**Kick-off: low-profile mobile robot platform, 1000 kg**

We are to develop a low-profile mobile robot platform that drives itself and carries pallets and racks on a fixed, flat deck. The buyer supplies machine builders, who fit it into their own assembly and warehouse lines, so their mechanics must be able to look after it, with parts they can reorder.

- **Load:** 1000 kg on a 1200 x 800 mm pallet, its centre up to 150 mm from the deck's middle and 450 mm above it.
- **Motion:** 1.5 m/s. Normal stops at 1 m/s², and a safe stop if power fails. It turns round within a 1.75 m circle.
- **Size:** at most 1500 x 1200 mm over everything, deck no higher than 310 mm, 25 mm or more of ground clearance, own mass up to 320 kg.
- **Floor, fully laden:** dusty concrete at 5 to 40 °C, 3 percent ramps, 10 mm dips over a metre, and 5 mm thresholds taken from rest.
- **People:** detection all round to ISO 3691-4, including a person lying down (200 mm test piece). An emergency stop within reach at every corner.
- **Charging:** the line's existing station feeds a 51.2 V battery with 35 A. Its two contacts sit 94 mm apart, 114 mm above the floor, and each needs a 75 x 29 mm face. Four hours of running between charges, moving half of that time.
- **Service:** battery, main fuse and anything cleaned routinely must be reachable without taking the deck off.
- **Volume and cost:** 150 a year. Build cost aim: 16,000 euros each, bought parts included.

Choice of processes and suppliers is open. Please come back with a layout, the numbers behind it, and a plain list of what falls short.

The designer's answer:

### What 1000 kg asks of the floor contact

A first estimate puts the own mass at 250 kg, but adding up the assemblies gives about 286, so I calculate with 1290 kg gross. About 1200 kg of that rests on the suspension.

- 3 percent ramp: 380 N, plus 250 N of rolling resistance (2 percent assumed). On two 200 mm drive wheels that is 630 / 2 x 0.1 = 32 Nm each.
- Stop at 1 m/s²: 1290 / 2 x 0.1 = 65 Nm each.
- Turning on the spot calls for two drive wheels on the middle axis, steered by their speed difference, with casters at the corners.

### Six wheels that must all touch

| Option | At the brief's limits | Verdict |
|---|---|---|
| Six wheels on a rigid frame | In a 10 mm dip the drive wheels hang free | Out |
| Sprung drive wheels | A laden stop at a grip of 0.5 needs 2.6 kN on the drive wheels. Empty, the robot weighs only 2.8 kN, so its casters would carry almost nothing | Out |
| Linked rockers | Traction grows with the load | Chosen |

Each side has two beams. The front one carries a caster 200 mm ahead of its pivot and the drive wheel 290 mm behind it. The rear one carries a caster, and its nose presses the front beam's tail down through a 45 mm link. With 2.95 kN on each pivot, these levers put 2.7 kN on each drive wheel and 1.5 to 1.7 kN on each caster.

The front beam swings 2 degrees each way. The drive wheel then moves (290 + 242) x 0.035 = 18.6 mm against the line between its casters.

The frame pitches once a caster unloads, which at rest takes a load centre about 297 mm behind the middle. Braking shifts the load's effect by 625 / 9.81 = 64 mm, and brake torque costs about 25 mm more. That leaves some 205 mm. On the spring brakes, with rolling resistance added, it is about 175, against 150 asked. A captive 300 N spring under each front beam's tail resists pitching, yet takes no weight off the drive wheel on a level floor.

The worst pivot load, with the load off toward a front corner in a stop on the spring brakes, is about 5.6 kN:

- 30 mm shaft over 134 mm between the middles of its two walls: 5.6 x 134 / 4 = 188 Nm, 71 MPa.
- 15 mm beam, 89 mm deep less a 50 mm bore: 3.7 kN x 200 mm gives about 46 MPa.
- Casters: 3.7 kN against 500 kg rated.

### A gearbox that takes no room in the body

A gearbox about 100 mm long between each motor and its wheel would cut the gap between the motors from 325 to 125 mm, where wiring and electronics belong. I put the gears inside the wheel instead: 60/15 times 75/15 gives 20 to 1.

- **Motor:** 2.4 Nm x 20 x 0.9 = 43 Nm rated, against 32, and 8 x 20 x 0.9 = 144 Nm peak, against 65 in a stop and 123 at a threshold. At 1.5 m/s it turns at 2865 rpm, under its 3000. The servo drives hold their input to 45 A each, so the full peak comes only at low speed, where thresholds need it.
- **Teeth:** 144 Nm over three planets at 37.5 mm is 1280 N on 15 mm of face, about 245 MPa at the root with a form factor of 0.35.
- **Bearings:** two 90 x 115 mm angular contact bearings stand evenly either side of the tyre's middle and share its load.
- **Power failure:** two 4 Nm spring brakes give 2 x 80 / 0.1 = 1600 N, or 1.2 m/s².

### Seeing all round under a loaded deck

The scan plane must lie lower than the top of the 200 mm test piece, which sets the body's top at 188 mm. Above it an open slot of 34 mm runs all round, and the deck stands on four posts inside the slot's back wall.

Four corner scanners would be simple. Two at opposite corners also cover all sides, and the cost aim decides for two. Stopping takes 1.5² / 2 = 1.13 m, plus 0.3 m for a 0.2 s response, within their 3 m field.

Safety edges 40 mm deep run along all four sides of the skirt; its rounded corners stay bare. They cannot absorb a full-speed stop, so the scanners do the real work. Four stop buttons sit near the corners.

### Carrying the pallet across the slot

A 5 mm plate on three long and four cross ribs leads the load to the posts, then through the frame's walls to the pivots. If the pallet's middle runner takes a third, 3.27 kN, and the load's centre lies 150 mm off toward one cross rib next to the posts, that rib sees 3.27 x (0.5 + 150 / 704) x 580 / 4 = 338 Nm. Where the ribs cross, half a rib with 100 mm of plate bears about 127 MPa.

A load that misses the ribs rests on the plate alone. With the load's centre off toward one foot of a rack, that foot takes (0.5 + 90 / 1200) x (0.5 + 120 / 800) x 9.81 = 3.7 kN. Standing 50 mm wide in the middle of the largest field between ribs, 312 x 270 mm, it stresses the plate to about 220 MPa and bends it by 1.5 mm. S355 would leave a margin of only 1.6, so the plate is S500MC, which yields at 500 MPa and leaves 2.3.

### Materials and processes at 150 a year

A moulded shell or cast frame would need tools that this volume cannot repay, so the body is cut, bent and welded.

| Pieces | Material | Process | What it asks of the shape |
|---|---|---|---|
| Floor, walls | S235, 4 and 6 mm | Laser, weld | Tabs and slots; pivots reamed after welding |
| Rocker plates | S355, 15 mm | Laser, bore | One bore centres motor and wheel spindle |
| Deck plate, ribs | S500MC, 5 mm; S355, 4 mm | Laser, weld | Half slots at the crossings |
| Skins, lid, rims | DC01, 2 mm | Laser, roll | Seams on straight runs |
| Spindle, hub | 42CrMo4 | Turn, induction harden, grind | Ground seats |
| Sun, planets | 16MnCr5 | Hob, case harden, grind | Run-out for the hob |
| Bumper rails, rubber | 6063-T6, EPDM | Sawn section, extrusion | Constant section |
| Light retainers | ABS | Injection moulding | Draft; 600 a year |

Motors, casters, scanners, battery, drives and most controls are bought. Most still lack a maker's type; these and a list of spares must be fixed, so that the buyer's mechanics can reorder them.

### Power, air and cables

The 51.2 V, 50 Ah battery holds 2.56 kWh. Moving half the time takes about 235 W on average, plus 120 W for electronics. At 80 percent use that is 5.8 hours.

Copper pads of 75 x 29 mm meet the station's contacts. A fan behind the rear panel draws air through an outside filter and keeps the bays under slight pressure. Motor cables arch toward the rocker's pivot, so the swing only flexes them. Cables pass the holes in the walls in grommets, and the rear wall through the battery's doorway.

### Building it and getting back in

Weld and ream the frame, lower in the linked rockers, push their shafts in from the bay, then fit wheels, motors and electronics. The shell drops over the frame, and the deck onto four spigots, held by four screws reached through the slot.

Four screws free the rear panel. Behind it are the main fuse and the battery, which slides out. A tyre change needs deck and shell off. Whether the buyer's mechanics can work that way is still to be asked; if not, the shell needs a removable section at each drive wheel, from the skirt up through the slot's back wall, as the wheel stands higher than the lid.

### Against the brief

| Target | Verdict |
|---|---|
| 1000 kg, 150 mm off centre | Pitching: met, about 175 mm in the hardest stop. Deck strength: to be tested |
| 1.5 m/s, stops | Met by calculation: 2865 of 3000 rpm, 65 of 144 Nm, and 1.2 m/s² on the spring brakes. The last needs a grip of 1600 / 5400 = 0.3, to be tested on dusty concrete |
| 1.75 m turning circle | Met, 1.55 m over the bumpers |
| Size | Met: 1330 x 1080 of 1500 x 1200 mm, deck at 275 of 310, clearance 30 against 25 |
| Own mass | Open: about 286 kg on estimate. The loading lock must fit into the 34 kg left; to be added up once it is worked out, and weighed |
| Ramps, dips | Met: 32 of 43 Nm; 18 mm of wheel travel |
| 5 mm thresholds | To be tested off centre. With the load 150 mm ahead, the front casters need 0.43 x 5.3 = 2.3 kN. With 0.15 kN of rolling resistance on the other wheels, that is 2450 / 2 x 0.1 = 123 Nm on each drive wheel. A peak of 110 Nm would stall there; the drives give 144. On the roughly 5.5 kN that the drive wheels then carry, this takes a grip of 0.45, to be tested on dusty concrete. With the load centred the casters need 1.5 kN, which takes 83 Nm and a grip of 0.3; 3 mm with the load ahead takes 93 Nm and 0.34. If the tyres slip, larger casters must come, which raise the deck and need the scanners and their brackets moved |
| Detection all round, person lying down | **Missed in dips and at ramp tops.** Two scanners see all sides, but the plane lies at 198 mm, barely under 200, and is levelled by shims on each robot. With the rear casters in a 10 mm dip it rises (1430 + 175) x 10 / 980 = 16 mm at stopping distance, counted from the front casters, and misses a person lying there. At the top of a 3 percent ramp it rises (1430 + 175) x 0.03 = 48 mm. Scanners, slot and lid must drop by more than the dip's 16 mm, which costs room inside, and the robot must slow down before ramp tops, to stop sooner; then to be tested |
| Stops at corners | Met: four, 173 mm from the ends |
| Dust, 5 to 40 °C | To be tested |
| Charging contacts | Sizes met: 94 mm apart, 114 mm up, 75 x 29 mm each. They lie 39 mm behind the nose of the front safety edge; the buyer must say whether the station reaches that far, or the pads must move out |
| Four hours | Met on estimate, 5.8; to be tested |
| Service access | Met: battery and main fuse behind the rear panel, filter outside it, scanner windows in the slot |
| 16,000 euros | Not costed; parts and work must be priced before release. Two scanners, bought motors and casters, and nearly no tooling serve it; edge grinding works against it |

One more weak spot: an empty deck bears only an estimated 210 kg on its rear edge and 330 kg on its front edge before it sinks toward its buffers. Pallets must be set down near the middle. One that lands edge first still puts up to 500 kg there and tilts; the front beams need a lock for loading, yet to be worked out.

Neither the lower scan plane nor the loading lock is in the model that follows, and both hold up its release.

design.py (build123d, millimetres) builds the pieces and their assembly, and ends with product, the parts list, where each made piece names the folder of its shop programs. Its other words: bodies: what moves as one, the first standing still; joins: how the copies of a body hold; joints: a tree, each at 0 in the pose drawn; stops: copies that meet at the end of a range; loops: pins that close a linkage; couples: gears, screws, belts and cables; followers: pushed along until they touch; rolls: how it runs on the floor; springs: their two ends; cables: drawn only; order: each copy with the way it comes from, and how far; show: about six seconds of the product at work; along: threaded on before the wire is fixed; carries: the load of its use; yearly: how many are made in a year; spec: the ratings, loads, sizes and flows of such a product; drives: what moves each axis; tools: tool points with their payload; tolerances: datums, sizes and fits that matter, by piece. Part 1 of 5:

FILE: design.py
"""Low-profile mobile platform for 1000 kg: a welded steel frame on two pairs of linked rockers with planetary hub drives and four casters, under a fixed deck."""
import math
from functools import cache

from build123d import *


# ---- Outside. The charging face looks toward -y, which is forward; +x is the robot's left.
WIDTH, LENGTH, CORNER = 1000, 1250, 105
CLEARANCE, BODY_TOP, RIM_Z, DECK_TOP = 30, 188, 222, 275
NECK_INSET, NECK_CORNER, NECK_TOP = 60, 35, 221  # the back wall of the scanner slot
NECK_SWEEP = CORNER  # its radius behind the two scanners, whose view it must leave free
SKIN = 2
HALF_W, HALF_L = WIDTH / 2, LENGTH / 2
CORNER_X, CORNER_Y = HALF_W - CORNER, HALF_L - CORNER  # centres of the corners
LID_Z = BODY_TOP - SKIN
LIGHT_Z, LIGHT_H, LIGHT_END_TAIL, LIGHT_SIDE_TAIL = 237.5, 15, 20, 30
STOP_Y, STOP_Z, STOP_HOLE, STOP_HEAD, STOP_RISE, STOP_TRAVEL = 452, 245, 22.3, 30, 30, 4
PAD_X, PAD_Z, PAD_W, PAD_H, PAD_T, PAD_SCREWS, PAD_PROUD = 47, 114, 75, 29, 6, 55, 1
PAD_CORNER = 2
WINDOW_Z, WINDOW_W, WINDOW_H = 159, 60, 18
ISOLATOR_Y, ISOLATOR_Z, KNOB_D = 416, 109, 62
POCKET, POCKET_WALL, POCKET_R, POCKET_DEPTH = 90, 3, 12, 30
BUMPER_H, BUMPER_OUT, BUMPER_NOSE, BUMPER_END_L, BUMPER_SIDE_L = 20, 40, 8, 790, 996
BUMPER_Z = CLEARANCE + BUMPER_H / 2
SCANNER_INSET, SCANNER_FOOT_D, SCANNER_TIP_D, SCANNER_TOP = 64, 60, 52, 219

# ---- Threads and holes
PITCH = {3: 0.5, 4: 0.7, 5: 0.8, 6: 1, 8: 1.25, 10: 1.5, 12: 1.75}
CLEAR = {3: 3.4, 4: 4.5, 5: 5.5, 6: 6.6, 8: 9, 10: 11, 12: 13.5}
CAP_HEAD = {3: (5.5, 2.5), 4: (7, 3), 5: (8.5, 4), 6: (10, 5), 8: (13, 6), 10: (16, 8), 12: (18, 10)}  # ISO 4762: head and key
BUTTON_HEAD = {4: (7.6, 2.2, 2.5)}  # ISO 7380: head, height and key
SUNK_HEAD = 13.44  # ISO 10642 M6
EDGE = 0.5  # lead-in on turned corners
EDGE_BREAK, OPENING = 0.4, 30  # ground at 45 degrees on the cut edges that a hand meets, and round open holes over this size

# ---- Running gear
# On each side a front and a rear rocker, joined by a link, share the weight out, so that on any floor within their swing the drive wheels bear nearly half of it laden, and a fifth or more empty.
TRACK, WHEEL_D, WHEEL_W, TREAD = 780, 200, 65, 10
AXLE_Z = WHEEL_D / 2
PIVOT_Y, PIVOT_D, PIVOT_PLAY, SWING = 290, 30, 0.03, 2  # the front rocker's swing, which gives the drive wheel 18 each way against its casters
CASTER_X, CASTER_Y, CASTER_H, CASTER_D, CASTER_TRAIL = 325, 490, 155, 125, 35  # their plates swing clear of the scanners' cases
CASTER_PLATE, CASTER_HOLES, CASTER_WHEEL_X, CASTER_WHEEL_W, CASTER_CROWN = (135, 110, 6), (105, 80), 25, 30, 3
LINK_FOOT, LINK_L, LINK_LEAN = (78, 142), 45, 33  # y and z of its pin in the front rocker; its lean sets the drive wheel's share
LINK_W, LINK_T, LINK_PLAY, PIN_D, PIN_PLAY, PIN_TIGHT, PIN_HEAD = 26, 4, 0.3, 12, 0.03, 0.04, (17, 3)
LINK_BUSH = (14, 7, 20, 1)  # seat, length, flange and wall
SPRING_Y, SPRING_D, SPRING_WIRE, SPRING_COILS, SPRING_FREE, SPRING_L = 150, 32, 4, 9, 95, 72  # 13 N/mm, and 300 N as fitted
PLUNGER_D, PLUNGER_FLANGE, PLUNGER_TRAVEL = 23, 4, 18
SHOULDER_D, SHOULDER_THREAD, SHOULDER_HEAD = 8, 6, 13
SHOULDER_SCREWS = {"Plunger screw": (40, 11, 5.5), "Lug screw": (8, 9, 3.1)}  # lengths of shoulder, thread and head: ISO 7379 and DIN 923

# ---- Frame
FLOOR_T, WALL, PLATE, BENT, BENT_R = 4, 6, 12, 4, 4
FLOOR_Z = CLEARANCE + FLOOR_T
INNER_X, OUTER_X, CROSS_Y, WALL_TOP = 310, 444, 350, 216  # inside faces of the walls
OUTER_END, OUTER_TOE, OUTER_SADDLE = 115, 60, 135  # the outer walls end clear of the wheels, which come off sideways; their height there, and beside the pivot
SHELL_PLAY = 3  # all round, between the frame and the shell that is lowered over it
TAB_AT, TAB_L, SLOT_PLAY = 240, 40, 0.3
WELL_X, WELL_L, CASTER_WELL = (INNER_X + WALL, 354), (152, 212), 216  # the wheel wells are open to the side
POST, POST_WALL, POST_VENT = 40, 4, 8
POST_X, POST_Y = INNER_X - POST / 2, CROSS_Y - POST / 2
CASTER_PAD_TOP = CASTER_H + PLATE
BAR_T, BAR_H, SIDE_BAR_L, END_BAR_X, END_BAR_SCREWS = 8, 20, 1000, (252, 386), (264, 360)
NOSE_X, NOSE_Y, NOSE_SIDE_HOLE = 200, 596, (-532, 136)
TAIL_X, TAIL_FLANGE, PANEL_SCREW_X, PANEL_SCREW_RISE, TAIL_HOLE = 212, 36, 235, 50, 580
WALL_MID = (FLOOR_Z + LID_Z) / 2
GROMMET_HOLE, GROMMET_BORE, GROMMET_LIP, MEMBRANE = 44, 36, 50, 0.8
SIDE_GROMMET, FRONT_GROMMETS = (265, 186), [(130, 150), (0, 180), (-130, 150)]
MOTOR_WINDOW, AIR_WINDOW = 118, (170, 56, 146)  # the latter, in the front wall: width, bottom and top
FAN, FAN_T, FAN_HOLES, FAN_BORE, FAN_HUB, FILTER_T = 120, 25, 105, 116, 42, 5
INLET, OUTLET, GRILLE_SLOT, GRILLE_PITCH = (-135, 116), (-438, 104), 8, 12  # x and z in the rear panel; y and z in the nose wall's right leg
FOAM, SEAL_H, BAFFLE_H, BAFFLE_SQUEEZE, WIPER_T = 10, 12, 60, 3, 12
GUIDE_FOOT, GUIDE_TAB, GUIDE_TOP, GUIDE_LEAD, GUIDE_AT = 34, (14, 26), 14, (6, 10), (393, 480)  # x of those at the ends and y of those at the sides
BUFFER_D, BUFFER_H, BUFFER_Y, BLOCK = 30, 20, (105, -100), 36
TOP_STOP, TOP_STOP_SCREWS = 40, [(10, 28), (-10, 28)]
TOP_STOP_Z = WALL_TOP - TOP_STOP
BLOCK_TOP = FLOOR_Z + PLATE
BUFFER_FACES = (BLOCK_TOP + BUFFER_H, TOP_STOP_Z - BUFFER_H)  # under the front rocker's tail, and over its beam
KEEPER, KEEPER_SCREWS, SHAFT_SCREWS, SHAFT_THREAD = (82, 32), [(32, 0), (56, 0)], [(7, 0), (-7, 0)], 10
SHAFT_L, SHAFT_LEAD = OUTER_X + WALL - INNER_X + 3, 2  # its free end stands proud of the outer wall
ANCHOR_X, ANCHOR_L, ANCHOR_HEAD, ANCHOR_Z = 407, 74, 36, (146, 219)  # inner face, length, length of the part that stands up, bottom and top
DECK_SCREW_Y, DECK_SCREW_Z, SHELL_SCREW_Y = 374, 208, 413

# ---- Rocker
ROCKER_T, ROCKER_HEAD, BOSS_D, BUSH_D, BUSH_L, BUSH_FLANGE, END_PLAY = 15, (136, 32, 170), 50, 38, 30, (46, 4), 0.8  # head: width, bottom and top
BELLY_Z, SADDLE_Z, ARM_Z, ARM_TIP, TAIL_H, EYE = 60, 150, 220, 25, 22, 16  # heights under and over the pivot and of the arm's crown; depths of the arm's tip and the tail; metal round a pin
BOSS_L = OUTER_X - INNER_X - WALL - 2 * BUSH_FLANGE[1] - END_PLAY
BOSS_X = (INNER_X + WALL + OUTER_X) / 2

# ---- Hub drive, along z from the rocker's outer face
PILOT_D, PILOT_L, MOTOR, MOTOR_PCD, MOTOR_SHAFT, MOTOR_SHAFT_L, MOTOR_FLANGE = 70, 3, 80, 90, 19, 35, 10  # 80 mm servo flange
MOTOR_L, BRAKE_L, ENCODER_L = 100, 38, 27
MOTOR_PLUGS = {"motor": (50, 22), "brake": (115, 12), "encoder": (150, 22)}  # behind the flange, and size; the encoder's takes two plugs
SPINDLE_D, SPINDLE_FLANGE, SPINDLE_PCD, SPINDLE_BORE = 128, 13, 110, 34
SEAL_D, SEAL_OD, SEAL_W = 100, 120, 8
BEARING_D, BEARING_OD, BEARING_W, BALL_D, BALLS = 90, 115, 13, 7, 24
BEARING_Z = (25, 57)
POSTS_D, POSTS_Z, CAP_TOP, CAP_LIP = 72, (39, 56), 74, 98
PLANET_R, PLANETS, PINION_ROOM = 30, 3, 21
CAP_SCREW_AT, DOWEL_AT, DOWEL_D, DOWEL_L = (26, 48), (27, 82), 6, 16  # radius and angle
SUN_TEETH, WHEEL_TEETH, FAST_MODULE = 15, 60, 0.8
PINION_TEETH, RING_TEETH, SLOW_MODULE = 15, 75, 1
SHIFT, BACKLASH, RING_BORE, RING_Z = 0.3, 0.06, 74, (40, 55)
RATIO = WHEEL_TEETH / SUN_TEETH * RING_TEETH / PINION_TEETH
JOURNAL, JOURNAL_PLAY, NEEDLE_OD, NEEDLE_L, SHIM_T = 10, 0.01, 14, 10, 0.5
PLANET_SHAFT_Z, PINION_Z, PLANET_WHEEL_Z, PLANET_WHEEL_W = (27, 89), (39.6, 55.4), 76, 10
SEAT_D, KEY, KEY_L, KEY_DEPTH, KEY_RISE = 8, 2, 8, 1.2, 1  # the planet wheel's seat, DIN 6885
CLIPS = {SEAT_D: (7.6, 0.9, 0.8, 3.2, 1.5, 1.2), PIN_D: (11.5, 1.1, 1, 3.3, 1.8, 1.7)}  # DIN 471: groove, its width, thickness, lug, back and holes
SHIM_GAP, SHIM_STOCK, SHIM_LEAF, PRELOAD = 0.5, 1.2, 0.025, 0.02  # the bearings' widths and the shoulders let the gap come out at 0.4 to 1
SLEEVE_D, SLEEVE_Z, SUN_Z, SUN_NECK, MOTOR_KEY, SET_SCREW_Z = 30, (-9, 27), (75, 87), 10, 6, 8
HUB_KEYWAY_TO, KEYWAY_END, RELIEF_D = MOTOR_SHAFT / 2 + 2.8, 18, 8  # DIN 6885; the slotting tool runs out into a cross hole
HUB_D, HUB_Z, HUB_FLANGE_D, HUB_FLANGE_TOP, HUB_MOUTH, WHEEL_PCD = 142, (15, 88), 168, 27, 120, 156
COVER_PCD, COVER_T, COVER_TOP, COVER_SPIGOT = 131, 5, 95, 8
WHEEL_MID = HUB_Z[0] + WHEEL_W / 2
ROCKER_X = TRACK / 2 - WHEEL_MID  # its outer face
RING_D = WHEEL_D - 2 * TREAD

# ---- Battery, trays and what stands on them
BATTERY, BATTERY_Y, BATTERY_FOOT, SLIDE_X, SLIDE_Y = (340, 420, 135), 350, (36, 3), 140, (75, 615)
CLAMP, CLAMP_SCREWS = (30, 60, 10), [(0, 0), (0, -16)]
CLAMP_Y, LUG_Y = BATTERY[1] / 2 + BATTERY_FOOT[0], BATTERY[1] / 2 + 24  # the hooks ahead of the battery's middle, and its screws behind it
BATTERY_Z = FLOOR_Z + BAR_T
BATTERY_PLUGS = {"plus": (100, 101), "minus": (100, 119), "bus": (-60, 103)}  # angled plugs behind the rear panel: x, and height above the ground
BATTERY_PLUG = (30, 24, 15)
TRAY_T, FOOT_T, FOOT_W, SOCKET_H = 6, 3, 10, 8
TRAY_Z = FLOOR_Z + TRAY_T
TRAYS = {"Power tray": ((550, 250), -180, (240, 0), (80, 0)), "Control tray": ((380, 220), -475, (180, 0), (0, 95))}  # size, y, screws
UNITS = {  # length, width, height, screws, and each socket's place and size
    "Servo drive": (140, 100, 36, 4, {"motor": (50, 0, 20), "brake": (15, 0, 12), "encoder": (-15, 0, 14), "plus": (-55, -10, 14), "minus": (-55, 10, 14), "control": (-15, 35, 14), "bus": (15, 35, 12), "bus out": (45, 35, 12),
                                      "link": (-45, -35, 14)}),
    "Distribution block": (124, 60, 40, 2, {**{f"plus {k + 1}": (40 - 20 * k, -15, 14) for k in range(3)}, **{f"minus {k + 1}": (50 - 20 * k, 15, 14) for k in range(5)}}),
    "Contactor": (64, 50, 60, 2, {"in": (20, -10, 14), "out": (-20, -10, 14), "out 2": (-20, 10, 14), "coil": (20, 15, 10)}),
    "Charge controller": (90, 60, 36, 2, {"pad plus": (-35, 15, 14), "pad minus": (-35, -15, 14), "plus": (35, -15, 14), "minus": (35, 15, 14), "socket": (0, -20, 14), "bus": (-10, 20, 12), "bus out": (10, 20, 12)}),
    "Brake chopper": (140, 60, 40, 2, {"link": (-55, 0, 14)}),
    "Converter": (120, 80, 36, 4, {"in": (45, 20, 14), "out": (45, -20, 14)}),
    "Fuse holder": (70, 30, 30, 2, {"in": (-25, 0, 16), "out": (25, 0, 16), "charge": (5, 0, 16)}),
    "Inertial sensor": (40, 40, 18, 2, {"data": (0, 0, 10)}),
    "Computer": (140, 100, 55, 4, {"supply": (50, 30, 12), "net": (-50, -30, 16), "camera": (10, -30, 14), "bus": (50, -10, 12), "imu": (-10, 30, 12)}),
    "Safety controller": (130, 70, 60, 2, {name: (-55 + 20 * (k % 6), (15, -15, 0)[k // 6], 12) for k, name in enumerate(
        ("drive 2", "stops", "coil 1", "coil 2", "drive 1", "edge 2", "scanner 2", "supply", "edge 3", "edge 4", "edge 1", "scanner 1", "net", "speed 2", "precharge", "speed 1"))}),
    "Ethernet switch": (80, 56, 28, 2, {"net": (-20, 15, 14), "safety": (3, 15, 14), "supply": (25, 15, 10), "scanner 1": (0, -15, 14), "scanner 2": (-25, -15, 14), "radio": (25, -15, 14)}),
    "Radio": (50, 56, 24, 2, {"net": (-15, -15, 14), "aerial 1": (15, 15, 8), "aerial 2": (-10, 15, 8)}),
    "Deck socket": (76, 30, 26, 2, {name: (19 * k - 28.5, 0, 14) for k, name in enumerate(("stops out", "lights out", "lights in", "stops in"))}),
    "Charge plug": (56, 40, 24, 2, {"pad plus": (15, -9, 14), "pad minus": (15, 9, 14), "plus": (-15, -9, 14), "minus": (-15, 9, 14)}),
    "Deck junction": (90, 36, 26, 2, {name: (18 * k - 36, 0, 12) for k, name in enumerate(("stops out", "lights", "stops in", "lights in", "stops back"))}),
}
STANDS = {  # what carries it, and x, y and turn of each copy
    "Servo drive": ("Power tray", [(190, -115, 0), (-190, -115, 180)]),
    "Distribution block": ("Power tray", [(0, -115, 0)]),
    "Contactor": ("Power tray", [(55, -255, 90), (125, -255, 90)]),
    "Charge controller": ("Power tray", [(200, -245, 90)]),
    "Converter": ("Power tray", [(-195, -255, 0)]),
    "Computer": ("Control tray", [(-95, -430, 0)]),
    "Safety controller": ("Control tray", [(95, -415, 0)]),
    "Ethernet switch": ("Control tray", [(-135, -530, 0)]),
    "Radio": ("Control tray", [(-40, -530, 0)]),
    "Fuse holder": ("Floor", [(192, 565, -90)]),  # it and the deck's socket stand just behind the rear panel
    "Deck socket": ("Floor", [(-192, 535, 90)]),
    "Brake chopper": ("Floor", [(245, 200, 90)]),
    "Inertial sensor": ("Floor", [(0, 0, 0)]),
}
BOARD_T, BOARD_RISE, BOARD_EDGE, BOARD_CORNER = 1.6, 10, 5, 3
BOARDS = {  # size, tray, place, and each connector's place
    "Power board": ((100, 80), "Power tray", (-55, -255), {"plus": (25, 30), "minus": (5, 30), "converter": (-30, 30), "feed": (25, -30), "precharge": (3, -30), "command": (-20, -30)}),
    "IO board": ((150, 100), "Control tray", (100, -515), {"supply": (-55, 40), "computer": (-30, 40), "safety": (-10, 40), "switch": (10, 40), "bus in": (35, 40), "bus out": (55, 40),
                                                           "lights": (-45, -40), "fan": (-15, -40), "service": (15, -40), "sounder": (62, -12)}),
}
DUCT, DUCT_AT, DUCT_SCREWS = (40, 160, 40), (-207, 190), 120
JUNCTION_Y, JUNCTION_Z, RESET_X = -230, 245, -240
CHARGE_PLUG = (-445, 164)  # y and z on the nose wall's left leg

# ---- Inside of the shell and the deck
SEAM_Y, PANEL_X = -BUMPER_SIDE_L / 2 - 2, 389
LID_EAR, LID_EAR_HOLE, LINER_HOLE = (38, 30), 9, 20
NOSE_PANEL, NOSE_PANEL_Z, NOSE_PANEL_SCREWS = (276, 106), 132, (250, 82)
INSULATOR, INSULATOR_SCREW_X, PAD_SEAT = (224, 44, 24), 100, 2
CUP_WALL, CUP_FLOOR, CUP_PLAY, CUP_GAP = 2.5, 2, 0.2, 1
CUP = (PAD_W + 2 * CUP_WALL, PAD_H + 2 * CUP_WALL)
CAMERA, CAMERA_SCREWS = (90, 25, 25), 45
SCANNER_W, SCANNER_H, SCANNER_CASE_H, SCANNER_NECK, SCANNER_CORNER, SCANNER_PLAY = 80, 86, 42, 10, 6, 4  # safety scanner, 80 x 80 x 86
SCANNER_SCREWS_X, SCANNER_SCREW_PITCH, SCANNER_THREAD = -10, 30, 10  # four M5 in its base: their middle, their square and their depth
SCANNER_Z = SCANNER_TOP - SCANNER_H  # the case lies below the lead-in of the shell's guides, and 5 from the skin
SCANNER_SHIM = (5.3, 10, 1)  # bore, outside and mean thickness: a laminated ring at each screw is peeled until the scan plane lies level and at its height
BRACKET_T, BRACKET_W, BRACKET_SHELF, BRACKET_LEG, BRACKET_FOOT = 4, 50, 25, 30, 36
BRACKET_HOLES, BRACKET_DOWEL = ([(-27, 58), (-7, 58)], [(-27, 46), (7, 58)]), (5, 10)  # in its foot: screws, which a driver reaches past the case, and dowels
BRACKET_SLOT = (6.5, 5.05)  # for the second dowel: length and width
ISOLATOR_PLATE, ISOLATOR_SCREWS, ISOLATOR_HOLE = 66, 48, 12
AERIAL_Y, AERIAL_Z, SERVICE_AT = 200, 205, (SIDE_GROMMET[0], 160)
RAIL, RAIL_WALL, RAIL_MOUTH, CAP_T = (17, 10), 1.5, 8, 2
FOOT_PLAY, SKIRT_PLAY = 0.5, 0.25  # all round the rubber's foot, which hooks 2.5 behind each lip, and beside the rail
END_BAR_PITCH = END_BAR_SCREWS[1] - END_BAR_SCREWS[0]
RAIL_SCREWS = {BUMPER_END_L: sorted(i * x for i in (1, -1) for x in (END_BAR_PITCH / 2, *END_BAR_SCREWS)), BUMPER_SIDE_L: (-460, -230, 0, 230, 460)}
RAIL_CABLE, RAIL_CABLE_D = {BUMPER_END_L: 378, BUMPER_SIDE_L: -484}, 6  # each lead leaves at the end of its edge
LEAD_HOLE_X = {length: x - math.copysign(2, x) for length, x in RAIL_CABLE.items()}  # in the rubber, toward the lead's bend
STRIP_Y, STRIP, STRIP_PLAY, LEAD_BEND, LEAD_HOLE = 32, (6, 13), 1, 12, 8
STRAP_W, STRAP_FLANGE, STRAP_BEND_Z, STRAP_FLARE, STRAP_TOE = 32, 32, 192, 20, 20
DECK_T, RIB_T, SOFFIT_T, RIB_CABLE_D = 5, 4, 1.5, 28
DECK_Z = DECK_TOP - DECK_T
RIB_Z = RIM_Z + SOFFIT_T
RIB_H = DECK_Z - RIB_Z
RIB_X = (INNER_X + RIB_T / 2, -INNER_X - RIB_T / 2, 0)
RIB_Y, RIB_CABLE_X, RIB_CABLE_Y = (-CROSS_Y - RIB_T / 2, -118, 118, CROSS_Y + RIB_T / 2), 400, 450
CROSS_RIB_HOLES, LONG_RIB_HOLES = (-RIB_CABLE_X, -RIB_CABLE_X / 2, RIB_CABLE_X), (-RIB_CABLE_Y, RIB_CABLE_Y)
STANDOFF_D, STANDOFF_R, STANDOFF_ANGLES, STANDOFF_INSET = 12, 77, (15, 75), 32
SOFFIT_LAP, TONGUE_W, TONGUE_STANDOFF_Y, DECK_LEAD_AT = 15, 460, 380, (-190, 440)
LIFT_AT, LIFT_POST_D, LIFT_REACH, LIFT_W, LIFT_T, LIFT_EYE, LIFT_GAP = (462, 325), 20, 62, 34, 5, 18, 0.7  # the last: for the wave washer
LIFT_Z = RIM_Z - 0.5
LENS_T, RETAINER_TAIL, RETAINER_WALL, LED_R, LEAD_AT, DRAFT = 4, 37, 2.5, 95, 20, 1
RETAINER_ROOT = RETAINER_WALL / 2  # radius at the feet of its walls and ears

SIDES = (1, -1)  # left, right
CORNERS = ((1, -1), (-1, -1), (1, 1), (-1, 1))  # front left, front right, rear left, rear right
BASE = (Align.CENTER, Align.CENTER, Align.MIN)
HANG = (Align.CENTER, Align.CENTER, Align.MAX)


# ======== Helpers

def polar(radius, angle):
    return radius * math.cos(math.radians(angle)), radius * math.sin(math.radians(angle))


def circle_of(radius, count, start=0):
    return [polar(radius, start + 360 * k / count) for k in range(count)]


def grid(dx, dy, x=0, y=0):
    return [(x + i * dx / 2, y + j * dy / 2) for i, j in CORNERS]


def frame(origin, x=(1, 0, 0), z=(0, 0, 1)):
    return Plane(origin, x_dir=x, z_dir=z).location


def facing(origin, z):
    return Plane(origin, z_dir=z).location


def broken(corners, edge=EDGE):
    """A section of (diameter, z) corners, counter-clockwise, with each square outer corner chamfered."""
    out = []
    for before, here, after in zip(corners[-1:] + corners[:-1], corners, corners[1:] + corners[:1]):
        a, b = Vector((here[0] - before[0]) / 2, here[1] - before[1]), Vector((after[0] - here[0]) / 2, after[1] - here[1])
        if here[0] and abs(a.dot(b)) < 1e-9 and a.cross(b).Z > 0 and min(a.length, b.length) > 2.5 * edge > 0:
            out += [(here[0] + 2 * v.X, here[1] + v.Y) for v in (-a.normalized() * edge, b.normalized() * edge)]
        else:
            out.append(here)
    return out


def section(corners):
    """The half section of a round piece, to revolve about Z."""
    with BuildSketch(Plane.XZ) as half:
        Polygon(*[(d / 2, z) for d, z in corners], align=None)
    return half.sketch


def outline(corners):
    """A flat outline through (x, y) or (x, y, radius) corners."""
    with BuildSketch() as flat:
        Polygon(*[c[:2] for c in corners], align=None)
        for x, y, radius in (c for c in corners if len(c) == 3):
            fillet(flat.vertices().sort_by_distance((x, y, 0))[0], radius)
    return flat.sketch


def band(inset, radius, thickness):
    """A strip that follows the robot's plan, inset from its outside."""
    with BuildSketch() as strip:
        RectangleRounded(WIDTH - 2 * inset, LENGTH - 2 * inset, radius)
        RectangleRounded(WIDTH - 2 * (inset + thickness), LENGTH - 2 * (inset + thickness), radius - thickness, mode=Mode.SUBTRACT)
    return strip.sketch


def neck_plan(inward):
    """The plan of the slot's back wall, so far inside its face."""
    x, y = HALF_W - NECK_INSET - inward, HALF_L - NECK_INSET - inward
    return outline([(x, -y, NECK_SWEEP - inward), (x, y, NECK_CORNER - inward), (-x, y, NECK_SWEEP - inward), (-x, -y, NECK_CORNER - inward)])


def corner_band(inner, outer, end_tail, side_tail):
    """A strip round one corner, about the corner's centre, with a straight tail on each face."""
    with BuildSketch() as strip:
        Circle(outer)
        Circle(inner, mode=Mode.SUBTRACT)
        Rectangle(outer, outer, align=Align.MIN, mode=Mode.INTERSECT)
        with Locations((-end_tail, inner)):
            Rectangle(end_tail, outer - inner, align=Align.MIN)
        with Locations((inner, -side_tail)):
            Rectangle(outer - inner, side_tail, align=Align.MIN)
    return strip.sketch


def holes(places, d):
    """Round holes in the sketch at hand."""
    with Locations(*places):
        Circle(d / 2, mode=Mode.SUBTRACT)


def grille(x, y):
    """The slots in front of a fan or a filter."""
    count = (FAN_BORE - 2 * GRILLE_SLOT) // (2 * GRILLE_PITCH)
    with BuildSketch() as slots:
        for aside in (k * GRILLE_PITCH for k in range(-count, count + 1)):
            with Locations((x + aside, y)):
                SlotOverall(round(2 * math.sqrt((FAN_BORE / 2) ** 2 - aside ** 2)), GRILLE_SLOT, rotation=90)
    return slots.sketch


def window(x0, x1, y0, y1, radius):
    """A window in the sketch at hand."""
    with Locations(((x0 + x1) / 2, (y0 + y1) / 2)):
        RectangleRounded(x1 - x0, y1 - y0, radius, mode=Mode.SUBTRACT)


def bores(places, z, d, depth):
    """Holes down from the height z in the part at hand."""
    with Locations(*[(x, y, z) for x, y in places]):
        Cylinder(d / 2, depth, align=HANG, mode=Mode.SUBTRACT)


def tapped(places, z, d, depth):
    """Blind threads down from the height z, drilled three pitches deeper."""
    bores(places, z, d, depth)
    bores(places, z, d - PITCH[d], depth + 3 * PITCH[d])


def break_outline(part, *ends):
    """Breaks the outline and the wide round openings in the underside (0) or the top (-1) of the part at hand."""
    faces = [part.faces().sort_by(Axis.Z)[end] for end in ends]
    openings = [edge for face in faces for edge in face.edges().filter_by(GeomType.CIRCLE) if edge.is_closed and 2 * edge.radius > OPENING]
    chamfer([edge for face in faces for edge in face.outer_wire().edges()] + openings, EDGE_BREAK)


def tip_diameter(teeth, module, shift):
    return module * (teeth + 2 + 2 * shift)


def flank(teeth, module, shift, thinning, root, tip, steps=4):
    """(radius, angle from the tooth's middle) along a 20 degree involute flank."""
    angle = math.radians(20)
    base = teeth * module / 2 * math.cos(angle)
    half = (module * (math.pi / 2 + 2 * shift * math.tan(angle)) - thinning) / (teeth * module) + math.tan(angle) - angle
    low = max(root, base)
    radii = [low + (tip - low) * k / steps for k in range(steps + 1)]
    return [(r, math.degrees(half - math.tan(math.acos(base / r)) + math.acos(base / r))) for r in radii]


def gear(teeth, module, shift, thinning=BACKLASH, root=None, tip=None):
    """The outline of a spur gear with a tooth on +X."""
    root, tip = root or module * (teeth / 2 - 1.25 + shift), tip or tip_diameter(teeth, module, shift) / 2
    side, edges, step = flank(teeth, module, shift, thinning, root, tip), [], 360 / teeth
    foot = side[0][1]
    for at in (k * step for k in range(teeth)):
        rise, fall = [polar(r, at - a) for r, a in side], [polar(r, at + a) for r, a in side[::-1]]
        edges += [Edge.make_spline([Vector(p) for p in rise]), Edge.make_three_point_arc(rise[-1], polar(tip, at), fall[0]), Edge.make_spline([Vector(p) for p in fall]),
                  Edge.make_three_point_arc(polar(root, at + foot), polar(root, at + step / 2), polar(root, at + step - foot))]
        if side[0][0] > root:
            edges += [Edge.make_line(polar(root, at - foot), rise[0]), Edge.make_line(fall[-1], polar(root, at + foot))]
    return Face(Wire(edges))


def feet(name):
    """Where a unit's screws stand, about its middle."""
    length, width, _, screws, _ = UNITS[name]
    return grid(length + FOOT_W, width - 2 * FOOT_W) if screws == 4 else [(i * (length + FOOT_W) / 2, 0) for i in SIDES]


def board_holes(name):
    return grid(*(size - 2 * BOARD_EDGE for size in BOARDS[name][0]))


def unit_screws(carrier):
    """x and y of the screws of all units on a tray or on the floor."""
    return [tuple((Pos(x, y) * Rot(0, 0, turn) * Pos(*foot)).position)[:2] for name, (on, places) in STANDS.items() if on == carrier for x, y, turn in places for foot in feet(name)]


def board_posts(name):
    x, y = BOARDS[name][2]
    return [(x + dx, y + dy) for dx, dy in board_holes(name)]


def tray_screws(name):
    _, y, *patterns = TRAYS[name]
    return sorted({place for dx, dy in patterns for place in grid(2 * dx, 2 * dy, 0, y)})


def stop_face(k):
    """Height of the front rocker's face that meets the lower (0) or the upper (1) buffer after SWING."""
    reach, swing = BUFFER_Y[k] + PIVOT_Y + BUFFER_D / 2, math.radians(SWING)
    return AXLE_Z + (BUFFER_FACES[k] - AXLE_Z + SIDES[k] * reach * math.tan(swing)) * math.cos(swing)


def on_floor(places):
    """x and y of places in the feet of both scanner brackets."""
    return [tuple((at * Pos(*place)).position)[:2] for at in SCANNER_AT for place in places]


SCANNER_AT = [Pos(i * (HALF_W - SCANNER_INSET), -i * (HALF_L - SCANNER_INSET)) * Rot(0, 0, 45 - 90 * i) for i in SIDES]
SCANNER_SCREWS = grid(SCANNER_SCREW_PITCH, SCANNER_SCREW_PITCH, SCANNER_SCREWS_X)
BRACKET_SCREWS, BRACKET_DOWELS = map(on_floor, BRACKET_HOLES)
DUCT_HOLES = [(DUCT_AT[0], DUCT_AT[1] + i * DUCT_SCREWS / 2) for i in SIDES]
FLOOR_SCREWS = unit_screws("Floor") + DUCT_HOLES + BRACKET_SCREWS
STANDOFFS = [(i * (CORNER_X + x), j * (CORNER_Y + y)) for i, j in CORNERS for x, y in (polar(STANDOFF_R, a) for a in STANDOFF_ANGLES)] + \
    [(i * (HALF_W - STANDOFF_INSET), 0) for i in SIDES] + grid(INNER_X, LENGTH - 2 * STANDOFF_INSET) + grid(INNER_X, 2 * TONGUE_STANDOFF_Y)
GUIDES = [guide for i in SIDES for guide in (((i * (HALF_W - SKIN - BAR_T - SHELL_PLAY), -i * GUIDE_AT[1]), 90 + 90 * i), ((i * GUIDE_AT[0], -i * (HALF_L - SKIN - SHELL_PLAY)), 90 * i))]  # outer edge, and the way inward
LIFT_POSTS = grid(2 * LIFT_AT[0], 2 * LIFT_AT[1])
PAD_HOLES = [i * PAD_X + j * PAD_SCREWS / 2 for i in SIDES for j in SIDES]
END_BAR_L, END_BAR_MID = END_BAR_X[1] - END_BAR_X[0], sum(END_BAR_X) / 2
MIDDLE_BAR_X = END_BAR_MID - sum(END_BAR_SCREWS) / 2  # so that its two screws stand either side of the middle
LINK_HEAD = tuple(a + b for a, b in zip(LINK_FOOT, polar(LINK_L, 90 - LINK_LEAN)))
PLUNGER_TOP = BLOCK_TOP + SPRING_L + PLUNGER_FLANGE
SEAL_X, SEAL_Y = INNER_X + WALL / 2, CROSS_Y + WALL / 2


# ======== Frame: laser-cut plate, tabbed together and MAG welded

@cache
def floor_blank():
    with BuildPart() as floor:
        with BuildSketch():
            inset = SKIN + SHELL_PLAY
            RectangleRounded(WIDTH - 2 * inset, LENGTH - 2 * inset, CORNER - inset)
            with Locations(*[(i * (HALF_W - inset), 0) for i in SIDES]):  # room for the shell's edge bars
                Rectangle(2 * BAR_T, SIDE_BAR_L + 2 * SHELL_PLAY, mode=Mode.SUBTRACT)
            with Locations(*grid(2 * END_BAR_MID, LENGTH - 2 * inset)):
                Rectangle(END_BAR_L + 2 * SHELL_PLAY, 2 * BAR_T, mode=Mode.SUBTRACT)
            with Locations((0, HALF_L - inset)):  # it runs on to the rear panel, and shuts the battery's bay below
                Rectangle(2 * (TAIL_X + TAIL_FLANGE), 2 * SHELL_PLAY)
            for j, play in ((-1, SHELL_PLAY), (1, 0.5)):
                with Locations((MIDDLE_BAR_X, j * (HALF_L - SKIN))):
                    Rectangle(END_BAR_L + 2 * play, 2 * (BAR_T + play), mode=Mode.SUBTRACT)
            for inner, length in zip(WELL_X, WELL_L):  # wheel wells
                with Locations(*[(i * (inner + HALF_W) / 2, 0) for i in SIDES]):
                    RectangleRounded(HALF_W - inner, length, 5, mode=Mode.SUBTRACT)
            holes(grid(2 * CASTER_X, 2 * CASTER_Y), CASTER_WELL)
            holes(grid(2 * POST_X, 2 * POST_Y), POST_VENT)  # a jack goes under a post or a cross wall
            with Locations(*grid(2 * INNER_X + WALL, 2 * TAB_AT), *grid(2 * OUTER_X + WALL, 2 * TAB_AT)):
                Rectangle(WALL + SLOT_PLAY, TAB_L + SLOT_PLAY, mode=Mode.SUBTRACT)
            with Locations(*grid(2 * TAB_AT, 2 * CROSS_Y + WALL)):
                Rectangle(TAB_L + SLOT_PLAY, WALL + SLOT_PLAY, mode=Mode.SUBTRACT)
            for at, turn in GUIDES:
                with Locations(Pos(*at) * Rot(0, 0, turn) * Pos(sum(GUIDE_TAB) / 2, 0)):
                    Rectangle(GUIDE_TAB[1] - GUIDE_TAB[0] + SLOT_PLAY, BENT + SLOT_PLAY, mode=Mode.SUBTRACT)
            holes(tray_screws("Power tray") + tray_screws("Control tray") + FLOOR_SCREWS, 4)
            holes(BRACKET_DOWELS, BRACKET_DOWEL[0])
        extrude(amount=FLOOR_T)
    return floor.part


@cache
def make_floor():
    with BuildPart() as floor:
        add(floor_blank())
        break_outline(floor, 0)  # a hand reaches under the skirt, and into the wells
    return floor.part


def tabs(ends=SIDES):
    """The tabs under a wall, in the sketch at hand. Walls are drawn upright, with Y the height above the ground."""
    with Locations(*[(i * TAB_AT, CLEARANCE + FLOOR_T / 2) for i in ends]):
        Rectangle(TAB_L, FLOOR_T)


@cache
def make_inner_wall():
    with BuildPart() as wall:
        with BuildSketch():
            with Locations((0, FLOOR_Z)):
                Rectangle(2 * CROSS_Y, WALL_TOP - FLOOR_Z, align=(Align.CENTER, Align.MIN))
            tabs()
            with Locations((0, AXLE_Z)):  # the motor swings in it, and a key reaches the spindle's screws
                RectangleRounded(MOTOR_WINDOW, MOTOR_WINDOW, 12, mode=Mode.SUBTRACT)
            holes([(j * PIVOT_Y, AXLE_Z) for j in SIDES], PIVOT_D)
            holes([(j * (PIVOT_Y - x), AXLE_Z) for j in SIDES for x, _ in KEEPER_SCREWS], 6)
            holes([(BUFFER_Y[1] + x, TOP_STOP_Z + z) for x, z in TOP_STOP_SCREWS], CLEAR[8])
            holes([SIDE_GROMMET], GROMMET_HOLE)
        extrude(amount=WALL)
    return wall.part


@cache
def make_outer_wall():
    with BuildPart() as wall:
        with BuildSketch():
            add(outline([(-CROSS_Y, FLOOR_Z), (-OUTER_END, FLOOR_Z), (-OUTER_END, OUTER_TOE, 10), (20 - PIVOT_Y, OUTER_SADDLE, 40), (20 - CROSS_Y, LID_Z, 10), (-CROSS_Y, LID_Z)]))
            tabs(ends=[-1])
            holes([(-PIVOT_Y, AXLE_Z)], PIVOT_D)
        extrude(amount=WALL)
    return wall.part


def mirrored(left_half):
    """An outline from its left half."""
    return outline(left_half + [(-c[0], *c[1:]) for c in left_half[::-1]])


def cross_wall(*doorway):
    """A cross wall's outline, with a notch for each rocker."""
    end, notch = OUTER_X + WALL, (ROCKER_X - ROCKER_T - 6, ROCKER_X + 6)
    return mirrored([*doorway, (end, FLOOR_Z), (end, LID_Z), (notch[1], LID_Z, 4), (notch[1], AXLE_Z - 6, 6), (notch[0], AXLE_Z - 6, 6), (notch[0], WALL_TOP, 4)])


@cache
def make_front_wall():
    with BuildPart() as wall:
        with BuildSketch():
            add(cross_wall())
            tabs()
            window(-AIR_WINDOW[0] / 2, AIR_WINDOW[0] / 2, *AIR_WINDOW[1:], 20)  # filtered air passes on into the nose
            holes(FRONT_GROMMETS, GROMMET_HOLE)
        extrude(amount=WALL)
    return wall.part


@cache
def make_rear_wall():
    with BuildPart() as wall:
        with BuildSketch():
            add(cross_wall((TAIL_X - 2, BATTERY_Z + BATTERY[2] + 5, 4), (TAIL_X - 2, FLOOR_Z)))  # the battery slides through; air and cables pass beside it
            tabs()
        extrude(amount=WALL)
    return wall.part


NOSE_DEPTH = NOSE_Y - CROSS_Y - WALL  # the nose wall shuts the caster wells off
SOUNDER_Y, SOUNDER_Z, SOUNDER_DEPTH = -527, 85, 22  # it speaks into the left caster well, which is open below
CHARGE_PLUG_SCREWS = [(CHARGE_PLUG[0] + x, CHARGE_PLUG[1]) for x, _ in feet("Charge plug")]


def nose_notch():
    """The shell's nose panel is lowered into it."""
    with BuildSketch() as notch:
        with Locations((0, NOSE_PANEL_Z - NOSE_PANEL[1] / 2 - SHELL_PLAY)):
            RectangleRounded(NOSE_PANEL[0] + 2 * SHELL_PLAY, 2 * NOSE_PANEL[1], 5 + SHELL_PLAY, align=(Align.CENTER, Align.MIN))
    return notch.sketch


@cache
def make_nose_wall():
    with BuildPart() as wall:
        with BuildSketch(Plane.XY.offset(FLOOR_Z)):
            add(outline([(-NOSE_X, 0, BENT_R + BENT), (NOSE_X, 0, BENT_R + BENT), (NOSE_X, NOSE_DEPTH), (NOSE_X - BENT, NOSE_DEPTH), (NOSE_X - BENT, BENT, BENT_R),
                         (BENT - NOSE_X, BENT, BENT_R), (BENT - NOSE_X, NOSE_DEPTH), (-NOSE_X, NOSE_DEPTH)]))
        extrude(amount=LID_Z - FLOOR_Z)
        extrude(Plane.XZ * nose_notch(), amount=-BENT, mode=Mode.SUBTRACT)
        with BuildSketch(Plane.YZ):
            with Locations((NOSE_Y + NOSE_SIDE_HOLE[0], NOSE_SIDE_HOLE[1])):
                Circle(GROMMET_HOLE / 2)
        extrude(amount=NOSE_X, both=True, mode=Mode.SUBTRACT)
        extrude(Plane.YZ * grille(NOSE_Y + OUTLET[0], OUTLET[1]), amount=-NOSE_X, mode=Mode.SUBTRACT)
        for d, places in ((STOP_HOLE, [(SOUNDER_Y, SOUNDER_Z)]), (4, CHARGE_PLUG_SCREWS)):
            with Locations(*[facing((NOSE_X, NOSE_Y + y, z), (1, 0, 0)) for y, z in places]):
                Hole(d / 2, BENT)
    return wall.part


TAIL_DEPTH = HALF_L - SKIN - CROSS_Y - WALL


@cache
def make_tail_rib():
    with BuildPart() as rib:  # the same above and below its middle, so that it serves both sides
        extrude(outline([(0, -TAIL_DEPTH), (BENT, -TAIL_DEPTH), (BENT, -BENT, BENT_R), (TAIL_FLANGE, -BENT), (TAIL_FLANGE, 0), (0, 0, BENT_R + BENT)]), amount=(LID_Z - FLOOR_Z) / 2, both=True)
        with BuildSketch(Plane.YZ):
            with Locations((TAIL_HOLE + SKIN - HALF_L, 0)):
                Circle(GROMMET_HOLE / 2)
        extrude(amount=BENT, mode=Mode.SUBTRACT)
        with BuildSketch(Plane.XZ):
            with Locations(*[(PANEL_SCREW_X - TAIL_X, i * PANEL_SCREW_RISE) for i in SIDES]):
                Circle(2)
        extrude(amount=BENT, mode=Mode.SUBTRACT)
    return rib.part


POST_L = RIM_Z - PLATE - FLOOR_Z


@cache
def make_post():
    with BuildPart() as post:
        with BuildSketch():
            RectangleRounded(POST, POST, 2 * POST_WALL)
            RectangleRounded(POST - 2 * POST_WALL, POST - 2 * POST_WALL, POST_WALL, mode=Mode.SUBTRACT)
        extrude(amount=POST_L)
    return post.part


@cache
def make_post_cap():
    with BuildPart() as cap:
        with BuildSketch():
            RectangleRounded(POST, POST, 6)
            holes([(0, 0)], 12)  # with the deck and its spigots off, these threads take four DIN 580 eye bolts, to lift the robot by
        extrude(amount=PLATE)
    return cap.part

@cache
def make_stop_block():
    run = SPRING_Y - BUFFER_Y[0]
    with BuildPart() as block:  # it carries the lower buffer and the spring
        with BuildSketch():
            with Locations((0, run / 2)):
                RectangleRounded(BLOCK, BLOCK + run, 6)
            holes([(0, 0)], 8)
            holes([(0, run)], SHOULDER_THREAD)
        extrude(amount=PLATE)
    return block.part


@cache
def make_shell_guide():
    top, (lead, drop) = LID_Z - 1, GUIDE_LEAD
    with BuildPart() as guide:  # X runs inward; two at each scanner's corner take the shell's lower edge before it reaches the scanner's case
        extrude(outline([(0, FLOOR_Z), *zip(sorted(2 * GUIDE_TAB), (FLOOR_Z, CLEARANCE, CLEARANCE, FLOOR_Z)), (GUIDE_FOOT, FLOOR_Z), (GUIDE_TOP, top, 3), (lead, top, 2), (0, top - drop, 5)]), amount=BENT)
    return guide.part


TOP_STOP_THREAD, BUFFER_STUD = 16, 10


@cache
def make_top_stop():
    with BuildPart() as stop:  # Z runs outward from the inner wall; it is screwed on once the rocker is in
        Box(TOP_STOP, TOP_STOP, BLOCK, align=(Align.CENTER, Align.MIN, Align.MIN))
        for place, way, depth in [((x, y, 0), (0, 0, 1), TOP_STOP_THREAD) for x, y in TOP_STOP_SCREWS] + [((0, 0, BLOCK / 2), (0, 1, 0), BUFFER_STUD + 2)]:
            with Locations(facing(place, way)):
                Cylinder(4, depth, align=BASE, mode=Mode.SUBTRACT)
                Cylinder((8 - PITCH[8]) / 2, depth + 3 * PITCH[8], align=BASE, mode=Mode.SUBTRACT)
    return stop.part


ANCHOR_Y, ANCHOR_THREAD = CROSS_Y + WALL, 14


@cache
def anchor_blank():
    (low, high), head, end = ANCHOR_Z, ANCHOR_Y + ANCHOR_HEAD, ANCHOR_Y + ANCHOR_L
    with BuildPart() as anchor:
        with BuildSketch():
            add(outline([(ANCHOR_Y, low), (head, low, 10), (end, LID_Z - 24, 6), (end, LID_Z), (head, LID_Z, 1.5), (head, high, 6), (ANCHOR_Y, high, 6)]))
            holes([(DECK_SCREW_Y, DECK_SCREW_Z)], 8)
        extrude(amount=PLATE)
    return anchor.part


@cache
def make_deck_anchor():
    with BuildPart() as anchor:  # welded to a cross wall: the deck's strap is screwed to its head, and the shell to its shoulder
        add(anchor_blank())
        with Locations(facing((SHELL_SCREW_Y, LID_Z, PLATE / 2), (0, -1, 0))):
            Cylinder(3, ANCHOR_THREAD, align=BASE, mode=Mode.SUBTRACT)
            Cylinder((6 - PITCH[6]) / 2, ANCHOR_THREAD + 3 * PITCH[6], align=BASE, mode=Mode.SUBTRACT)
    return anchor.part


@cache
def make_caster_pad():
    with BuildPart() as pad:
        with BuildSketch():
            RectangleRounded(*CASTER_PLATE[:2], 10)
            holes(grid(*CASTER_HOLES), 10)  # castor plate, holes 105 x 80
        extrude(amount=PLATE)
    return pad.part


SLIDE_L, SLIDE_MID = SLIDE_Y[1] - SLIDE_Y[0], sum(SLIDE_Y) / 2
BAR_HOLES = {  # place along the bar, and diameter
    "Side bar": [(x, 4) for x in RAIL_SCREWS[BUMPER_SIDE_L]] + [(RAIL_CABLE[BUMPER_SIDE_L], RAIL_CABLE_D + 0.5)],
    "End bar": [(x - END_BAR_MID, 4) for x in END_BAR_SCREWS] + [(RAIL_CABLE[BUMPER_END_L] - END_BAR_MID, RAIL_CABLE_D + 0.5)],
    "Battery slide": [(BATTERY_Y + y - SLIDE_MID, 6) for y in [LUG_Y] + [y - CLAMP_Y for _, y in CLAMP_SCREWS]],
}


def flat_bar(length, drilled):
    with BuildPart() as bar:
        with BuildSketch():
            Rectangle(length, BAR_H)
            for x, d in drilled:
                holes([(x, 0)], d)
        extrude(amount=BAR_T)
    return bar.part


@cache
def make_side_bar():
    return flat_bar(SIDE_BAR_L, BAR_HOLES["Side bar"])


@cache
def make_end_bar():
    return flat_bar(END_BAR_L, BAR_HOLES["End bar"])


@cache
def make_battery_slide():
    return flat_bar(SLIDE_L, BAR_HOLES["Battery slide"])


# ======== Rockers and their shafts

O_RING_SEAT = (75.2, 1.5)
SPINDLE_SCREWS, MOTOR_SCREWS = circle_of(SPINDLE_PCD / 2, 8, 22.5), circle_of(MOTOR_PCD / 2, 4, 45)


def caster_arm(j):
    """The corners of a rocker's arm toward the rear (1) or the front (-1): from under the pivot, out over the caster, and back."""
    tip, heel = CASTER_Y + 15, CASTER_Y - CASTER_PLATE[1] / 2 - 10
    corners = [(PIVOT_Y + 35, BELLY_Z, 25), (CROSS_Y - 5, AXLE_Z + 8, 30), (heel, CASTER_PAD_TOP, 15), (tip, CASTER_PAD_TOP), (tip, CASTER_PAD_TOP + ARM_TIP, 10), (heel - 20, ARM_Z, 60)]
    return [(j * c[0], *c[1:]) for c in corners]


@cache
def rocker_blank():
    (width, low, high), pin_y = ROCKER_HEAD, LINK_FOOT[0]
    half, foot, tail, tail_top = width / 2, BUFFER_Y[0] + BUFFER_D / 2 + 6, SPRING_Y + SPRING_D / 2 + 2, PLUNGER_TOP + TAIL_H
    corners = [(-half, BELLY_Z, 8), (-half, low, 15), (half, low, 15), (half, stop_face(0), 10), (foot, stop_face(0), 5), (foot, PLUNGER_TOP, 6), (tail, PLUNGER_TOP, 2), (tail, tail_top, 10),
               (pin_y + 2.5 * EYE, tail_top, 20), (pin_y - EYE, high, 20), (-half, high, 8), (-half, stop_face(1), 6), (-PIVOT_Y, stop_face(1), 60)]
    with BuildPart() as plate:  # X runs backward from the drive axle and Y up from the ground; its head covers the motor's window
        with BuildSketch():
            add(outline(caster_arm(-1)[::-1] + corners))
            with Locations((0, AXLE_Z)):
                Circle(PILOT_D / 2, mode=Mode.SUBTRACT)  # one H7 bore centres both motor and spindle
                holes(SPINDLE_SCREWS, CLEAR[8])
                holes(MOTOR_SCREWS, 6)
            holes([(-PIVOT_Y, AXLE_Z)], BOSS_D + 0.2)
            holes([LINK_FOOT], LINK_BUSH[0])
        extrude(amount=ROCKER_T)
    return plate.part


@cache
def make_rear_rocker_plate():
    (pin_y, pin_z), elbow = LINK_HEAD, SPRING_Y + SPRING_D
    nose = [(PIVOT_Y + 15, SADDLE_Z, 60), (SIDE_GROMMET[0], SADDLE_Z, 30), (elbow + 8, pin_z + EYE, 60), (pin_y - EYE, pin_z + EYE, EYE - 1), (pin_y - EYE, pin_z - EYE, EYE - 1),
            (elbow - 8, pin_z - EYE - 4, 30), (PIVOT_Y - 40, BELLY_Z, 25)]
    with BuildPart() as plate:  # its nose reaches over the front rocker's tail, and presses the drive wheel down through the link; cables cross its saddle
        with BuildSketch():
            add(outline(caster_arm(1) + nose))
            holes([(PIVOT_Y, AXLE_Z)], BOSS_D + 0.2)
            holes([LINK_HEAD], LINK_BUSH[0])
        extrude(amount=ROCKER_T)
    return plate.part


@cache
def make_rocker_plate():
    with BuildPart() as plate:
        add(rocker_blank())
        for z in (ROCKER_T, O_RING_SEAT[1]):  # an O-ring's seat in each face, under the spindle's flange and the motor's
            bores([(0, AXLE_Z)], z, *O_RING_SEAT)
    return plate.part


BUSH_SEAT, BUSH_OVERSIZE = BUSH_D, 0.04  # H7, reamed after welding; an ISO 2795 bush comes at r6, and its bore closes to H7
BOSS_SECTION = broken([(BUSH_SEAT, -BOSS_L / 2), (BOSS_D, -BOSS_L / 2), (BOSS_D, BOSS_L / 2), (BUSH_SEAT, BOSS_L / 2)])


@cache
def make_rocker_boss():
    with BuildPart() as boss:
        revolve(section(BOSS_SECTION), Axis.Z)
    return boss.part


def pivot_section(d):
    return broken([(0, -SHAFT_L / 2), (d, -SHAFT_L / 2), (d, SHAFT_L / 2), (0, SHAFT_L / 2)], SHAFT_LEAD)


@cache
def make_pivot_shaft():
    with BuildPart() as shaft:
        revolve(section(pivot_section(PIVOT_D - PIVOT_PLAY)), Axis.Z)
        tapped(SHAFT_SCREWS, SHAFT_L / 2, 6, SHAFT_THREAD)
    return shaft.part


@cache
def make_keeper():
    with BuildPart() as keeper:  # screwed to both wall and shaft, it locks the shaft along and round, and is its handle from the bay
        with BuildSketch():
            with Locations(((KEEPER[0] - KEEPER[1]) / 2, 0)):
                RectangleRounded(*KEEPER, 4)
            holes(KEEPER_SCREWS + SHAFT_SCREWS, CLEAR[6])
        extrude(amount=WALL)
    return keeper.part


@cache
def make_link_plate():
    with BuildPart() as link:
        with BuildSketch():
            with Locations((LINK_L / 2, 0)):
                SlotCenterToCenter(LINK_L, LINK_W)
            holes([(0, 0), (LINK_L, 0)], PIN_D)
        extrude(amount=LINK_T)
    return link.part


LINK_HALF = ROCKER_T / 2 + LINK_BUSH[3] + LINK_PLAY + LINK_T  # from the rockers' middle to the outside of a link plate
PIN_GROOVE_Z = 2 * LINK_HALF
PIN_L = PIN_GROOVE_Z + CLIPS[PIN_D][1] + 2.5


def pin_section(seat, d):
    (head, high), step = PIN_HEAD, [(seat, LINK_T), (d, LINK_T)] if d < seat else []
    return [(0, -high), (head, -high), (head, 0), (seat, 0), *step, (d, PIN_L - 1), (PIN_D - 1.2, PIN_L), (0, PIN_L)]


def clip_groove(d, z):
    """The groove for a circlip, from z upward, in the shaft at hand."""
    groove, width = CLIPS[d][:2]
    revolve(section([(groove, z), (d + 1, z), (d + 1, z + width), (groove, z + width)]), Axis.Z, mode=Mode.SUBTRACT)


@cache
def make_link_pin():
    with BuildPart() as pin:  # as in a chain's connecting link, both are pressed into one plate, and the other plate slips on
        revolve(section(pin_section(PIN_D + PIN_TIGHT, PIN_D - PIN_PLAY)), Axis.Z)
        clip_groove(PIN_D, PIN_GROOVE_Z)
    return pin.part


PLUNGER_H, PLUNGER_BORES = SPRING_L + PLUNGER_FLANGE, (SHOULDER_D + 0.1, SHOULDER_HEAD + 1)
PLUNGER_FLOOR = SHOULDER_SCREWS["Plunger screw"][0]
PLUNGER_SECTION = [(PLUNGER_BORES[0], PLUNGER_TRAVEL), (PLUNGER_D - 2, PLUNGER_TRAVEL), (PLUNGER_D, PLUNGER_TRAVEL + 1), (PLUNGER_D, SPRING_L), (SPRING_D, SPRING_L), (SPRING_D, PLUNGER_H - 1),
                   (SPRING_D - 2, PLUNGER_H), (PLUNGER_BORES[1], PLUNGER_H), (PLUNGER_BORES[1], PLUNGER_FLOOR), (PLUNGER_BORES[0], PLUNGER_FLOOR)]


@cache
def make_spring_plunger():
    with BuildPart() as plunger:  # its screw holds the spring back, so that it takes no weight off the drive wheel on a level floor; the tail meets it as soon as the frame pitches either way
        revolve(section(PLUNGER_SECTION), Axis.Z)
    return plunger.part


@cache
def make_rocker_spring():
    return make_washer(SPRING_D - 2 * SPRING_WIRE, SPRING_D, SPRING_L)


@cache
def make_wiper_ring():
    width, low, high = ROCKER_HEAD
    with BuildPart() as wiper:  # felt, glued on the rocker's head; it slides on the inner wall, half a millimetre pressed, and shuts the motor's window off from the wheel's well
        with BuildSketch():
            with Locations((0, low)):
                RectangleRounded(width, high - low, 15, align=(Align.CENTER, Align.MIN))
            with Locations((0, AXLE_Z)):
                RectangleRounded(MOTOR_WINDOW - 1, MOTOR_WINDOW - 1, 36, mode=Mode.SUBTRACT)
            holes([LINK_FOOT], LINK_W + 3)
        extrude(amount=WIPER_T)
    return wiper.part


# ======== Hub drive: a stepped planetary gear with a standing carrier, 20 to 1

PLANET_AT = circle_of(PLANET_R, PLANETS)
CAP_SCREWS, DOWELS = circle_of(CAP_SCREW_AT[0], PLANETS, CAP_SCREW_AT[1]), circle_of(DOWEL_AT[0], PLANETS, DOWEL_AT[1])[:2]
WHEEL_SCREWS, COVER_SCREWS = circle_of(WHEEL_PCD / 2, 8), circle_of(COVER_PCD / 2, 8, 22.5)
SPINDLE_PILOT, SPIGOT_END = PILOT_D - 0.03, -5
NEEDLE_DEPTH, CAP_THREAD, CAP_SINK = 13, 16, 8.5
NEEDLE_SEAT, BEARING_JOURNAL, BEARING_SEAT, RING_PILOT = NEEDLE_OD - 0.02, BEARING_D - 0.02, BEARING_OD - 0.03, HUB_D - 0.18  # the standing inner rings slide (g6), so that the shim alone sets the preload
